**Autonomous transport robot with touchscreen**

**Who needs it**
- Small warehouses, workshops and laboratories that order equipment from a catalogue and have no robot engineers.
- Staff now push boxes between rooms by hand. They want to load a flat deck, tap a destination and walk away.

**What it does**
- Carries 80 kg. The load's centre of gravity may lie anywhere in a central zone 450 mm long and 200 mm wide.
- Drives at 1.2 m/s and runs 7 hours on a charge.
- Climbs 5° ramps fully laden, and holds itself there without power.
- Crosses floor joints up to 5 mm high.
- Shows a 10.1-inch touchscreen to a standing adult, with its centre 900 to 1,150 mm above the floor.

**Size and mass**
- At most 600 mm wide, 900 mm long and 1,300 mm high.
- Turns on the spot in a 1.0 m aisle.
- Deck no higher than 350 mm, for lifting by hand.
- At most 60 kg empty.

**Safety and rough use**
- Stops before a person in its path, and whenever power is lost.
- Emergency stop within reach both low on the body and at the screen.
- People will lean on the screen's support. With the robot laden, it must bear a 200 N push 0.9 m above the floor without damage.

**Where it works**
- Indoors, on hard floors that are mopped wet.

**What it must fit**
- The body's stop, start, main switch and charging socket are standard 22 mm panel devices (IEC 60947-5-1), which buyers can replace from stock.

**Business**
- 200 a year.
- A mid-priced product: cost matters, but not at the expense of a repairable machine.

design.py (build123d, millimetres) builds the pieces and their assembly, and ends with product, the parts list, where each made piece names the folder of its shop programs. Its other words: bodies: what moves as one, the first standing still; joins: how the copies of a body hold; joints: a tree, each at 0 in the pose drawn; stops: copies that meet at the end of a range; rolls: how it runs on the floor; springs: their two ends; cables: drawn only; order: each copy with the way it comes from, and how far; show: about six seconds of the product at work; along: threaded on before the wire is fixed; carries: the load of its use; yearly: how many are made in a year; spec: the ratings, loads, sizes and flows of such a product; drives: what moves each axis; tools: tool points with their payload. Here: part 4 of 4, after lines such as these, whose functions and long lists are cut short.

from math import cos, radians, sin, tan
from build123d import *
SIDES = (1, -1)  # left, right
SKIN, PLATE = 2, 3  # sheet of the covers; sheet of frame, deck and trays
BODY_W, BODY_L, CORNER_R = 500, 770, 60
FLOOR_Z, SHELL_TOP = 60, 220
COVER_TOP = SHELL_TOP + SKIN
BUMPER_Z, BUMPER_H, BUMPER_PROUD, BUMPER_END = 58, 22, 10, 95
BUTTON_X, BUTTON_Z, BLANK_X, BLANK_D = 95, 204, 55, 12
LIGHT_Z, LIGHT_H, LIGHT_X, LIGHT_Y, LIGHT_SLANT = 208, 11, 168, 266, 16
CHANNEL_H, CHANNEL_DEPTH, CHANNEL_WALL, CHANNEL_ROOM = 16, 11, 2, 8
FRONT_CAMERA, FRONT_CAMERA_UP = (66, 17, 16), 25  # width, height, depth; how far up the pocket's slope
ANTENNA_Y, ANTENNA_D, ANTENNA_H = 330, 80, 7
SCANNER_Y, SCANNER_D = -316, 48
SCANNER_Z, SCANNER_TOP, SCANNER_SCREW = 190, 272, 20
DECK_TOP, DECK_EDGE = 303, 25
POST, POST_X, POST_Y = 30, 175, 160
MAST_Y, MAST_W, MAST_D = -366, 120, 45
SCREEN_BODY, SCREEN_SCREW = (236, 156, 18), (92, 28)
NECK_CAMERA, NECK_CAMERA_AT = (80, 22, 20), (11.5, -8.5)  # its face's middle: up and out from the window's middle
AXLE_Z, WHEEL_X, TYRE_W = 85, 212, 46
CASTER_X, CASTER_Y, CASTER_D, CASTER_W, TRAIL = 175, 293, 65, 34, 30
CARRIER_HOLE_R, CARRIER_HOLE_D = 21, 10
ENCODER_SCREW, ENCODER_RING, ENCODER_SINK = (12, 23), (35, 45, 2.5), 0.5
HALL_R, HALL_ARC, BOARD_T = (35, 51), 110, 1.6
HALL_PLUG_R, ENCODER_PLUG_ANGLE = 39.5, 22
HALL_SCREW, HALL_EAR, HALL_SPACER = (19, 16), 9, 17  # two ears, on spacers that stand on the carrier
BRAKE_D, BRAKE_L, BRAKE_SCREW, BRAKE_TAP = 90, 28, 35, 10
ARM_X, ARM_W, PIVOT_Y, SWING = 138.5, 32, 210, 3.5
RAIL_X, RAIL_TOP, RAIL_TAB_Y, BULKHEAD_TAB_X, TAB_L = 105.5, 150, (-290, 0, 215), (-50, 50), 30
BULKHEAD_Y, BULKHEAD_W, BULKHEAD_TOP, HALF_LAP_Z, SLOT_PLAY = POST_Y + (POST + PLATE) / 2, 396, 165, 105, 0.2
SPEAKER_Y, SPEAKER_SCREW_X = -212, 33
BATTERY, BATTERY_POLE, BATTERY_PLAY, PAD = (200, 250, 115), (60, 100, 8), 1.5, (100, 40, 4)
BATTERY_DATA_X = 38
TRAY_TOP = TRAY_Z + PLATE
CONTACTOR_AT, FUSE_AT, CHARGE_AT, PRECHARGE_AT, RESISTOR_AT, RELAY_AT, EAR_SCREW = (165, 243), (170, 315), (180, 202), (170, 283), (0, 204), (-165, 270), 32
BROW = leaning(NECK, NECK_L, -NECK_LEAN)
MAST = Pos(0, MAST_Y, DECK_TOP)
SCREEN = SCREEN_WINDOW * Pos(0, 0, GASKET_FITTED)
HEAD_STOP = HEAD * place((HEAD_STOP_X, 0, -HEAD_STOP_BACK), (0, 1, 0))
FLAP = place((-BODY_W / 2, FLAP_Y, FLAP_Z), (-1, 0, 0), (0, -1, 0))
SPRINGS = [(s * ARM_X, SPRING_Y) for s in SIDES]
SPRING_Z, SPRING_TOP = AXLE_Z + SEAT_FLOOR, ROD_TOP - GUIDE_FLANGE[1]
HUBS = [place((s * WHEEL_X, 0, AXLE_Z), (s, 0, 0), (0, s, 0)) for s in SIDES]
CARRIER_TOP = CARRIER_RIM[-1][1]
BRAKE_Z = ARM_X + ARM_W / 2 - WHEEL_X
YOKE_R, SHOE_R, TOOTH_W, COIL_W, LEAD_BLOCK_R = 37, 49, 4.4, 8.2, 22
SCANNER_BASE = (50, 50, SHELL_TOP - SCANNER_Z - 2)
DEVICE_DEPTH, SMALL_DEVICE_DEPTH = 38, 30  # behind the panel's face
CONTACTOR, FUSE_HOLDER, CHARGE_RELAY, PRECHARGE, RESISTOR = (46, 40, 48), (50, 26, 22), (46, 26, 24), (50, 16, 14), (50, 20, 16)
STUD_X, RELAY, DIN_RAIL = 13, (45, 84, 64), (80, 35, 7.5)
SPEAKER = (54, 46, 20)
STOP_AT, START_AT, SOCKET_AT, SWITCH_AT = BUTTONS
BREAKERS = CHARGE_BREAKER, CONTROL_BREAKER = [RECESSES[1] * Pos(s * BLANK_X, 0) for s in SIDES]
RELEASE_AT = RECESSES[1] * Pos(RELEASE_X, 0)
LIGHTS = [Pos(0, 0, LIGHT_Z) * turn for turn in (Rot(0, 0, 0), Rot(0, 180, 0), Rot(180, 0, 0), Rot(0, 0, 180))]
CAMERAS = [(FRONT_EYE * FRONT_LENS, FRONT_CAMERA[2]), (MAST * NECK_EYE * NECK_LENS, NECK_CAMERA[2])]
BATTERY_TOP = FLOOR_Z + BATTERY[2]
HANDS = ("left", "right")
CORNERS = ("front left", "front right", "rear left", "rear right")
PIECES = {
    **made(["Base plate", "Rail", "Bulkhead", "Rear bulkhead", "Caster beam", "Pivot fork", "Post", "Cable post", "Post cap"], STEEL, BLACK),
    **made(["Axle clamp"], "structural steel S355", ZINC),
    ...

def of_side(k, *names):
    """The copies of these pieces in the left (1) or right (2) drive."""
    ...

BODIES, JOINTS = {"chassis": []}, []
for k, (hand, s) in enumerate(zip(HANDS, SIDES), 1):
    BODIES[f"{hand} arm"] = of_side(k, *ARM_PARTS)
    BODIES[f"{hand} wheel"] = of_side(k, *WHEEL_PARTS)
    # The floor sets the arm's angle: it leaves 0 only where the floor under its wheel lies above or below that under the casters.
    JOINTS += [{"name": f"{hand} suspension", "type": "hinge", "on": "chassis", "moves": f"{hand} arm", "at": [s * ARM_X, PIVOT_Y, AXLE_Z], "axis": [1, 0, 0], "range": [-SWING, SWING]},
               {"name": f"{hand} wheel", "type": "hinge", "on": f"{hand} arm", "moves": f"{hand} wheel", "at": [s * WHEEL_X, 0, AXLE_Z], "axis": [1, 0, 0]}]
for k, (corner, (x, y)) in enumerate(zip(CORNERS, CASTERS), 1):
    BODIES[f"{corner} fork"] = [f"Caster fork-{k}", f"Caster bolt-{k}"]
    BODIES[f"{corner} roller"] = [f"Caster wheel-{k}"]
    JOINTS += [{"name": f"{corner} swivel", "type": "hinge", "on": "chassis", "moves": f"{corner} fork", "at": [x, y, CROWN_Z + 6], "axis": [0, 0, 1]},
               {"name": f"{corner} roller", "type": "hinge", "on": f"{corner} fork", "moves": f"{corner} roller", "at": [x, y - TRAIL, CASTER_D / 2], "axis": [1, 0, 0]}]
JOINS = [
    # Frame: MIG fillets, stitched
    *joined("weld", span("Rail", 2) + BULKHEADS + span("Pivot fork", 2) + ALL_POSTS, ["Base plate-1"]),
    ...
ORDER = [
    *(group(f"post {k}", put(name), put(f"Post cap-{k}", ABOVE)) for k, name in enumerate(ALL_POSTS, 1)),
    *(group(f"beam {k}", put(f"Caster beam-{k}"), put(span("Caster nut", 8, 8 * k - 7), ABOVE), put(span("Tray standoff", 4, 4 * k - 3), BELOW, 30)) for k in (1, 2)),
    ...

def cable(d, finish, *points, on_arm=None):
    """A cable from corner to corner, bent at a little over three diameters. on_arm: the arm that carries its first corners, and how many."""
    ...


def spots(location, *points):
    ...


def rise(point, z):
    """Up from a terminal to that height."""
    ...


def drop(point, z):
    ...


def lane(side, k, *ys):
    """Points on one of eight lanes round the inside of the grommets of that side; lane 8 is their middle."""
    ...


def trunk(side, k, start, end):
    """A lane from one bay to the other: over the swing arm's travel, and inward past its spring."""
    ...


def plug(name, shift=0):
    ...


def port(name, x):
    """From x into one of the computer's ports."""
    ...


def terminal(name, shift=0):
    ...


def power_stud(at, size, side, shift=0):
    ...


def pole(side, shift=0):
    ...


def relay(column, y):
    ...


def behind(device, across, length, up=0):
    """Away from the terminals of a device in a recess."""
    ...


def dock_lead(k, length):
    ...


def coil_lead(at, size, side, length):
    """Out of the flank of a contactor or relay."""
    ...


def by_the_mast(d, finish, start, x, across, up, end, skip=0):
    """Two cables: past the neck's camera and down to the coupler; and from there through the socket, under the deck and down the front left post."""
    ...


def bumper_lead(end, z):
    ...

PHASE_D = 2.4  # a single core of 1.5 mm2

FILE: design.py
def motor_cables(k, s):
    """Three phase cores and the sensors' cable lie side by side in the axle's bore, and leave it in a loop for the arm's travel."""
    hand, hub = HANDS[k], HUBS[k]
    arm, loop, board = f"{hand} arm", RAIL_X + 8.5, -HALL_SPACER - BOARD_T
    phases = [[*spots(hub, (LEAD_BLOCK_R, j, -7), (1.6, j, -7)), (s * (loop + j), s * 1.6, AXLE_Z + j), (s * (loop + j), s * 1.6, AXLE_Z + 55), (s * (loop + j), 60, AXLE_Z + 57),
               *((x + s * j, y, z) for x, y, z in lane(s, 4, 130, 196)), (s * (92 + 2 * j), 212, 180), *drop(terminal(f"{hand} motor", 3 * s * j), 182 + j)] for j in (-PHASE_D, 0, PHASE_D)]
    sensors = [*spots(hub, (1.5 - HALL_PLUG_R, 0, board - 1.5), (-28, 0, board - 1.5), (-18, 0, -9), (-2.6, 0, -9)), (s * loop, -s * 2.6, AXLE_Z), (s * loop, -s * 2.6, AXLE_Z + 55 + 8 * s),
               (s * loop, 60, AXLE_Z + 57 + 6 * s), *lane(s, 4 - s, 130, 215), (s * 100, 250, 150), (s * 90, 305, 178), *drop(terminal(f"{hand} sensors"), 178)]
    encoder = spots(hub, (-ENCODER_SCREW[0] + 4, ENCODER_SCREW[1] - 6, CARRIER_TOP + 1), (-CARRIER_HOLE_R, 0, CARRIER_TOP + 1), (-CARRIER_HOLE_R, 0, -3), (-CARRIER_HOLE_R, 8, -9),
                    (-CARRIER_HOLE_R, 8, board - 0.7), (-HALL_R[0] - 2, 14, board - 0.7))
    return [*(cable(PHASE_D, RUBBER, *core, on_arm=(arm, 3)) for core in phases), cable(3, GREY, *sensors, on_arm=(arm, 5)), cable(1.2, GREY, *encoder, on_arm=(arm, len(encoder)))]


def brake_lead(k, s, *end):
    start = spots(HUBS[k], (0, BRAKE_D / 2, BRAKE_Z + 8), (0, BRAKE_D / 2 + 28, BRAKE_Z + 8))
    return cable(3.5, GREY, *start, *lane(s, 0, 120, 198), *end, on_arm=(f"{HANDS[k]} arm", 2))


def light_lead(k):
    y = CHANNEL_DEPTH - CHANNEL_WALL - 2 - BODY_L / 2
    return spots(LIGHTS[k], (LIGHT_X + 3, y, 0), (LIGHT_X - 22, y, 0), (LIGHT_X - 22, y + 24, 0))


RED, RUBBER, GREY, BLUE, YELLOW = "#c0281e plastic", "black rubber", "#77797c plastic", "#2a5caa plastic", "#e6c200 plastic"
FRONT_WALL = -BULKHEAD_Y - 14

# Rails
#   25.6 V, 40 A: battery, main fuse, main switch, contactor, motor driver, and back to the battery's minus; 6 mm2.
#     The 47 ohm resistor across the contactor charges the driver's capacitors before it closes, and passes 0.5 A at most.
#   25.6 V, 4 A: from the main switch, by a 10 A breaker in the rear recess, to the control board (computer 1 A, lights 0.25 A, charge relay, 12 V rail)
#     and to the safety relay (contactor coil 0.15 A, brakes 0.85 A, the driver's logic 0.3 A, so that the wheels are still counted during a stop).
#     The battery runs from 22 to 29.2 V, so every 24 V part is bought as the vehicle type, for 18 to 32 V.
#     What a full battery can't take while the motors brake, the driver's chopper puts into the 3.3 ohm resistor from 30.5 V: 280 W, against 240 W in the hardest quick stop.
#     Only at 32 V does the driver trip, below the 40 V that the board's parts bear.
#   12 V, 3 A: the board's step-down converter; feeds touchscreen (0.7 A) and laser scanner (0.35 A). 3.3 V, 0.1 A: the board's own logic.
#   5 V: from the motor driver to Hall boards and encoders (0.1 A); from the computer's USB to both cameras (0.4 A each) and the service socket.
#   Charging, 29.2 V, 8 A: from the socket, or from the dock's pads through the charge relay, by the other 10 A breaker to the main fuse's output, past the main switch.
#     The pads are dead until the board reads a charger on them and closes the relay. The battery reports charge and temperature over CAN.
# Loads and inputs
#   Hub motors, 8 A rated and 22 A peak each: one channel of the driver, by three single cores of 1.5 mm2 through the axle.
#   Hall board and encoder: the driver's sensor input, by the thin cable through the axle. The driver takes orders from the board over CAN.
#     The same cable carries the Hall board's thermistor, on which the driver trips at 80 C.
#   Brakes, 10 N m each: outputs of the safety relay hold them open, so any loss of power shuts them. The laden robot needs half of that on 5 degrees.
#     They open only while the driver reports ready and the board sends its run signal, so either of the two can shut them.
#     The key switch feeds them past the relay, for pushing by hand; its other contact keeps the drives off meanwhile.
#   LED strips: the board's two low-side switches, left and right. No fans are fitted.
#   Scanner and touchscreen (Ethernet), cameras (USB), antenna and speaker: ports of the computer.
#   All that goes up the mast passes the coupler. Its plug drops through the socket, so that the deck comes off with the loom left in the body.
# Stops, all worked by the safety relay, which reads both wheels' speed and direction from the driver's encoder outputs
#   Stop buttons (two NC channels each) and bumpers: both torque-off channels open, the contactor drops and the brakes shut, at once. Only these stops latch.
#     The Start button resets them, whatever stands in the field. A welded contactor, read back by its mirror contact, or a plug in the charge socket bars the start.
#   Scanner's field outputs: the driver's quick stop, 1 m/s2, then the brakes. The robot drives on by itself 2 s after the field is clear.
#     If the wheels lag that ramp by 0.1 s, or pass 1.25 m/s at any time, the torque goes off and the brakes shut at once.
#   Driver's ready output, which falls at any trip (heat, current, voltage, encoder, CAN): torque off and brakes shut at once.
#   Board's run signal, 20 Hz pulses that its program must keep up: when they end, to park or because it hangs, the robot stops as for the field and stays braked.
# Fields, which the relay selects by four lines to the scanner; the computer slows the robot down before one is touched
#   Forward, 0.72 m wide and bent to the side that it steers to: 0.2 m ahead of the bumper at rest and to 0.1 m/s, 0.35 m to 0.3 m/s, 0.8 m to 0.7 m/s, 1.8 m above.
#     The longest stops take 0.09, 0.23, 0.68 and 1.62 m: laden, down 5 degrees, with a failed driver, 0.25 s until the brakes bite and a fifth of their torque lost.
#   Board's turn signal: a circle of 0.47 m radius about the axles' middle, where the corners sweep 0.45 m and an aisle's walls stand at 0.5 m; the wheels must run opposite ways at 0.12 m/s at most.
#   Board's back signal: no field, so that it backs away from what blocks it, and onto its dock; both wheels must run backward at 0.15 m/s at most, behind the rear bumper.
# Each lead is made up on the bench and ends in a keyed plug or a lug. Plugs, sleeves, cable ties and the silicone that seals each axle's bore are not drawn
CABLES = [
    # Drive power
    cable(6, RED, *rise(pole(1), 206), (110, 200, 206), (FUSE_AT[0] + STUD_X + 20, 255, 206), *drop(power_stud(FUSE_AT, FUSE_HOLDER, 1), 206)),
    cable(6, RED, *rise(power_stud(FUSE_AT, FUSE_HOLDER, -1), BUTTON_Z), (130, 290, 204), *behind(SWITCH_AT, -5, 36)[::-1]),
    cable(6, RED, *behind(SWITCH_AT, 5, 55), *drop(power_stud(CONTACTOR_AT, CONTACTOR, 1), 212)),
    cable(6, RED, *rise(power_stud(CONTACTOR_AT, CONTACTOR, -1), 207), (90, 255, 196), *drop(terminal("plus"), 196)),
    cable(6, RUBBER, *rise(pole(-1), 206), *drop(terminal("minus"), 200)),
    cable(2, RED, *rise(power_stud(PRECHARGE_AT, PRECHARGE, 1), 192), *drop(power_stud(CONTACTOR_AT, CONTACTOR, 1, 5), 192)),
    cable(2, RED, *rise(power_stud(PRECHARGE_AT, PRECHARGE, -1), 192), *drop(power_stud(CONTACTOR_AT, CONTACTOR, -1, 5), 192)),
    *(cable(2.5, RED, *rise(terminal("resistor", 6 * s), 172), *drop(power_stud(RESISTOR_AT, RESISTOR, s), 172)) for s in SIDES),
    *motor_cables(0, 1), *motor_cables(1, -1),
    # Charging
    cable(3, RED, *behind(SOCKET_AT, -5, 14), *behind(CHARGE_BREAKER, 4, 22)[::-1]),
    cable(3, RED, *dock_lead(0, 21), (110, 345, 150), (215, 340, 170), (215, 230, 172), *drop(power_stud(CHARGE_AT, CHARGE_RELAY, 1), 172)),
    cable(3, RED, *rise(power_stud(CHARGE_AT, CHARGE_RELAY, -1), 184), (100, 280, 189), *behind(CHARGE_BREAKER, 4, 45, -6)[::-1]),
    cable(3, RED, *behind(CHARGE_BREAKER, -4, 18), (20, 318, 180), (120, 315, 175), *drop(power_stud(FUSE_AT, FUSE_HOLDER, -1, 5), 175)),
    cable(3, RUBBER, *behind(SOCKET_AT, 5, 132), *drop(pole(-1, -6), 200)),
    cable(3, RUBBER, *dock_lead(1, 26), (-30, 330, 180), *drop(terminal("minus", -8), 180)),
    cable(3, GREY, *coil_lead(CHARGE_AT, CHARGE_RELAY, -1, 20), *trunk(1, 7, 190, FRONT_WALL), (155, -195, 150), *drop(plug("dock"), 160)),
    # Control supply and data
    cable(3, RED, *behind(SWITCH_AT, 5, 14, -6), *behind(CONTROL_BREAKER, -4, 22, -6)[::-1]),
    cable(3, RED, *behind(CONTROL_BREAKER, 4, 30), (133, 240, 183), *trunk(1, 1, 237, FRONT_WALL), (157, -195, 176), *drop(plug("supply", 2), 163)),
    cable(3, RUBBER, *rise(terminal("minus", 7), 186), (100, 222, 190), *trunk(1, 2, 200, FRONT_WALL), (145, -200, 160), *drop(plug("supply", -2), 160)),
    cable(3, RED, *behind(CONTROL_BREAKER, 4, 50, 6), (-60, 290, 212), *drop(relay(2, 12), 212)),
    cable(3, RUBBER, *rise(terminal("minus", -11), 192), (-100, 258, 195), *drop(relay(2, -12), 203)),
    cable(3, BLUE, *rise(terminal("can", 6), 186), (85, 280, 180), (104, 230, 140), *trunk(1, 5, 200, FRONT_WALL), (122, -193, 160), *drop(plug("can"), 160)),
    cable(3, BLUE, *rise(terminal("can", -6), 190), (0, 200, 200), *drop((BATTERY_DATA_X, BATTERY_POLE[1], BATTERY_TOP + BATTERY_POLE[2]), 200)),
    cable(4, GREY, *rise(plug("computer"), 152), *port("board", -40)),
    # Stop circuit and brakes
    cable(3.5, YELLOW, *rise(plug("relay"), 172), (60, -192, 172), (-100, -192, 150), *trunk(-1, 3, FRONT_WALL, 196), (-128, 210, 200), *drop(relay(2, -34), 203)),
    cable(3.5, YELLOW, *rise(relay(2, 34), 208), (-110, 348, 186), (110, 340, 170), (114, 275, 166), *coil_lead(CONTACTOR_AT, CONTACTOR, -1, 18)[::-1]),
    cable(5, YELLOW, *rise(relay(2, 0), 208), *drop(terminal("safety"), 208)),  # quick stop and torque off
    cable(4.5, GREY, *rise(terminal("status"), 171), (-60, 284, 171), (-90, 283, 196), *drop(relay(2, 22), 196)),  # ready and both encoders
    cable(3.5, YELLOW, *behind(STOP_AT, 0, 60), (0, -215, 190), (-118, -196, 172), *trunk(-1, 2, -192, 196), (-146, 205, 203), *drop(relay(1, -34), 203)),
    *by_the_mast(3.5, YELLOW, spots(MAST * HEAD_STOP, (0, 0, -SMALL_DEVICE_DEPTH), (0, 0, -140)), 57, -4, 3,
                 [(90, -192, 186), (-108, -192, 178), (-133, -192, 165), *trunk(-1, 1, -192, 196), (-158, 200, 205), *drop(relay(0, -34), 205)]),
    cable(3, RUBBER, *bumper_lead(-1, 170), (-160, -192, 170), (-160, -194, 132), *trunk(-1, 8, -194, 225), (-130, 246, 200), *drop(relay(1, -22), 202)),
    cable(3, RUBBER, *bumper_lead(1, 170), (-185, 340, 200), *drop(relay(-2, 34), 202)),
    cable(3, YELLOW, *behind(START_AT, 0, 60), (-145, -150, 204), (-145, 140, 204), (-170, 200, 212), *drop(relay(-2, -12), 212)),
    cable(3, YELLOW, (0, SCANNER_Y + SCANNER_BASE[1] / 2, SCANNER_Z + 22), (0, -250, SCANNER_Z + 22), (-137, -150, 210), (-137, 150, 210), (-165, 225, 212), *drop(relay(0, -12), 212)),  # field outputs
    cable(3, YELLOW, (16, SCANNER_Y + SCANNER_BASE[1] / 2, SCANNER_Z + 22), (16, -250, SCANNER_Z + 22), (-128, -144, 213), (-128, 150, 213), *drop(relay(1, -10), 215)),  # field selection
    cable(2.5, YELLOW, *behind(SOCKET_AT, 0, 14, 6), *drop(relay(1, 22), 210)),
    cable(4, YELLOW, *behind(RELEASE_AT, 0, 36), (-116, 300, 198), *drop(relay(0, 12), 210)),
    brake_lead(0, 1, (144, 198, 190), (0, 190, 210), (-124, 213, 210), *drop(relay(-1, -22), 206)),
    brake_lead(1, -1, (-175, 200, 190), (-195, 215, 204), *drop(relay(-2, -34), 204)),
    # Lights, sensors and screen
    cable(2.5, RUBBER, *light_lead(0), (146, -320, 160), *drop(plug("light 1"), 156)),
    cable(2.5, RUBBER, *light_lead(1), (-130, -350, 180), (125, -350, 180), *drop(plug("light 2"), 166)),
    cable(2.5, RUBBER, *light_lead(2), (130, 300, 185), (128, 250, 146), *trunk(1, 8, 215, FRONT_WALL - 10), (160, -204, 150), *drop(plug("light 3"), 150)),
    cable(2.5, RUBBER, *light_lead(3), (-128, 298, 163), *trunk(-1, 6, 215, FRONT_WALL), (-50, -190, 124), (60, -190, 156), (120, -250, 176), *drop(plug("light 4"), 176)),
    cable(4, BLUE, (-8, SCANNER_Y + SCANNER_BASE[1] / 2, SCANNER_Z + 14), (-8, -268, SCANNER_Z + 14), *port("scanner", -48)),
    cable(3, RED, (8, SCANNER_Y + SCANNER_BASE[1] / 2, SCANNER_Z + 14), (8, -262, SCANNER_Z + 14), *drop(plug("scanner"), 160)),
    cable(3.5, RUBBER, *spots(CAMERAS[0][0], (0, 0, -FRONT_CAMERA[2]), (0, 0, -FRONT_CAMERA[2] - 16)), *port("front camera", 0)),
    *by_the_mast(3.5, RUBBER, spots(CAMERAS[1][0], (0, 0, -NECK_CAMERA[2]), (0, 0, -NECK_CAMERA[2] - 16), (52, 0, -NECK_CAMERA[2] - 16)), 52, 4, 3,
                 [(112, -POST_Y + 4, 187), (100, -205, 176), *port("neck camera", 0)], skip=1),
    *by_the_mast(4, BLUE, spots(MAST * SCREEN, (-52, -SCREEN_BODY[1] / 2, -10), (-52, -SCREEN_BODY[1] / 2 - 22, -10)), -52, -4, -3, [(95, -205, 199), *port("screen", 0)]),
    *by_the_mast(3, RED, spots(MAST * SCREEN, (-57, -SCREEN_BODY[1] / 2, -10), (-57, -SCREEN_BODY[1] / 2 - 22, -10)), -57, 4, -3, [(112, -175, 193), *drop(plug("screen"), 185)]),
    cable(3, RUBBER, *rise((0, ANTENNA_Y, COVER_TOP - 12), 190), (-105, 290, 190), (-134, 240, 140), *trunk(-1, 7, 200, -196), (-80, -196, 126), (-76, -197, 168), (-52, -215, 168), (-52, -270, 168), *port("antenna", -58)),
    cable(3.5, RUBBER, *spots(FLAP, (0, 0, -SKIN - 18), (0, 0, -SKIN - 34)), (-190, 188, 186), (-112, 188, 186), (-112, -150, 192), (-40, -184, 192), (-40, -184, 146), *port("service", -40)),
    cable(2.5, RUBBER, (-8, SPEAKER_Y - 2, FLOOR_Z + SPEAKER[2]), (-8, SPEAKER_Y - 2, TRAY_TOP + 8), *port("speaker", -45)),
]


product = {
    "name": "Autonomous transport robot with touchscreen",
    "yearly": 200,
    "pieces": PIECES,
    "bodies": BODIES,
    "joins": JOINS,
    "joints": JOINTS,
    "stops": [{"joint": f"{hand} suspension", "at": way * SWING, "between": of_side(k, "Swing arm", buffer)} for k, hand in enumerate(HANDS, 1) for way, buffer in ((1, "Droop buffer"), (-1, "Bump buffer"))],
    "springs": [{"copy": f"Wheel spring-{k}", "from": [f"{hand} arm", [x, y, SPRING_Z]], "to": ["chassis", [x, y, SPRING_TOP]]} for k, (hand, (x, y)) in enumerate(zip(HANDS, SPRINGS), 1)],
    "drives": [{"joint": f"{hand} wheel", "by": [f"Stator core-{k}", f"Magnet ring-{k}"], "rated": 6, "peak": 16, "speed": 810, "brake": True} for k, hand in enumerate(HANDS, 1)],
    "rolls": {"along": [0, -1, 0], "wheels": [[f"{hand} wheel", f"Tyre-{k}"] for k, hand in enumerate(HANDS, 1)] + [[f"{corner} roller", f"Caster wheel-{k}"] for k, corner in enumerate(CORNERS, 1)]},
    "tools": [{"on": "Deck plate-1", "at": [0, 0, DECK_TOP], "payload_kg": 80}],
    "carries": [{"on": ["Deck plate-1"], "newtons": 800}],
    "cables": CABLES,
    "order": ORDER,
    "show": [{"light": True, "seconds": 0.5}, {"move": {"roll": 150, **{f"{corner} swivel": 180 for corner in CORNERS}}, "seconds": 1}, {"move": {"roll": 700}, "seconds": 1.8},
             {"move": {"roll": 550, **{f"{corner} swivel": 0 for corner in CORNERS}}, "seconds": 1}, {"move": {"roll": 0}, "seconds": 1.8}],
    "spec": {
        "size": [BODY_W + 2 * BUMPER_PROUD, BODY_L + 2 * BUMPER_PROUD, 1132],
        "grams": 52000,
        "volts": 25.6, "watts": 80, "run_hours": 7,  # the mean draw over a shift
        "loads": [{"on": "Mast front-1", "newtons": 200, "way": [0, 1, 0], "at": [0, MAST_Y + BROW.X, DECK_TOP + BROW.Y]},  # pushed by hand
                  {"on": "Deck plate-1", "newtons": 800, "way": [0, 0, -1], "at": [0, CASTER_Y - TRAIL, DECK_TOP]},  # the whole payload over the rear casters
                  *({"joint": f"{hand} wheel", "newton_metres": 16} for hand in HANDS)],
    },
}
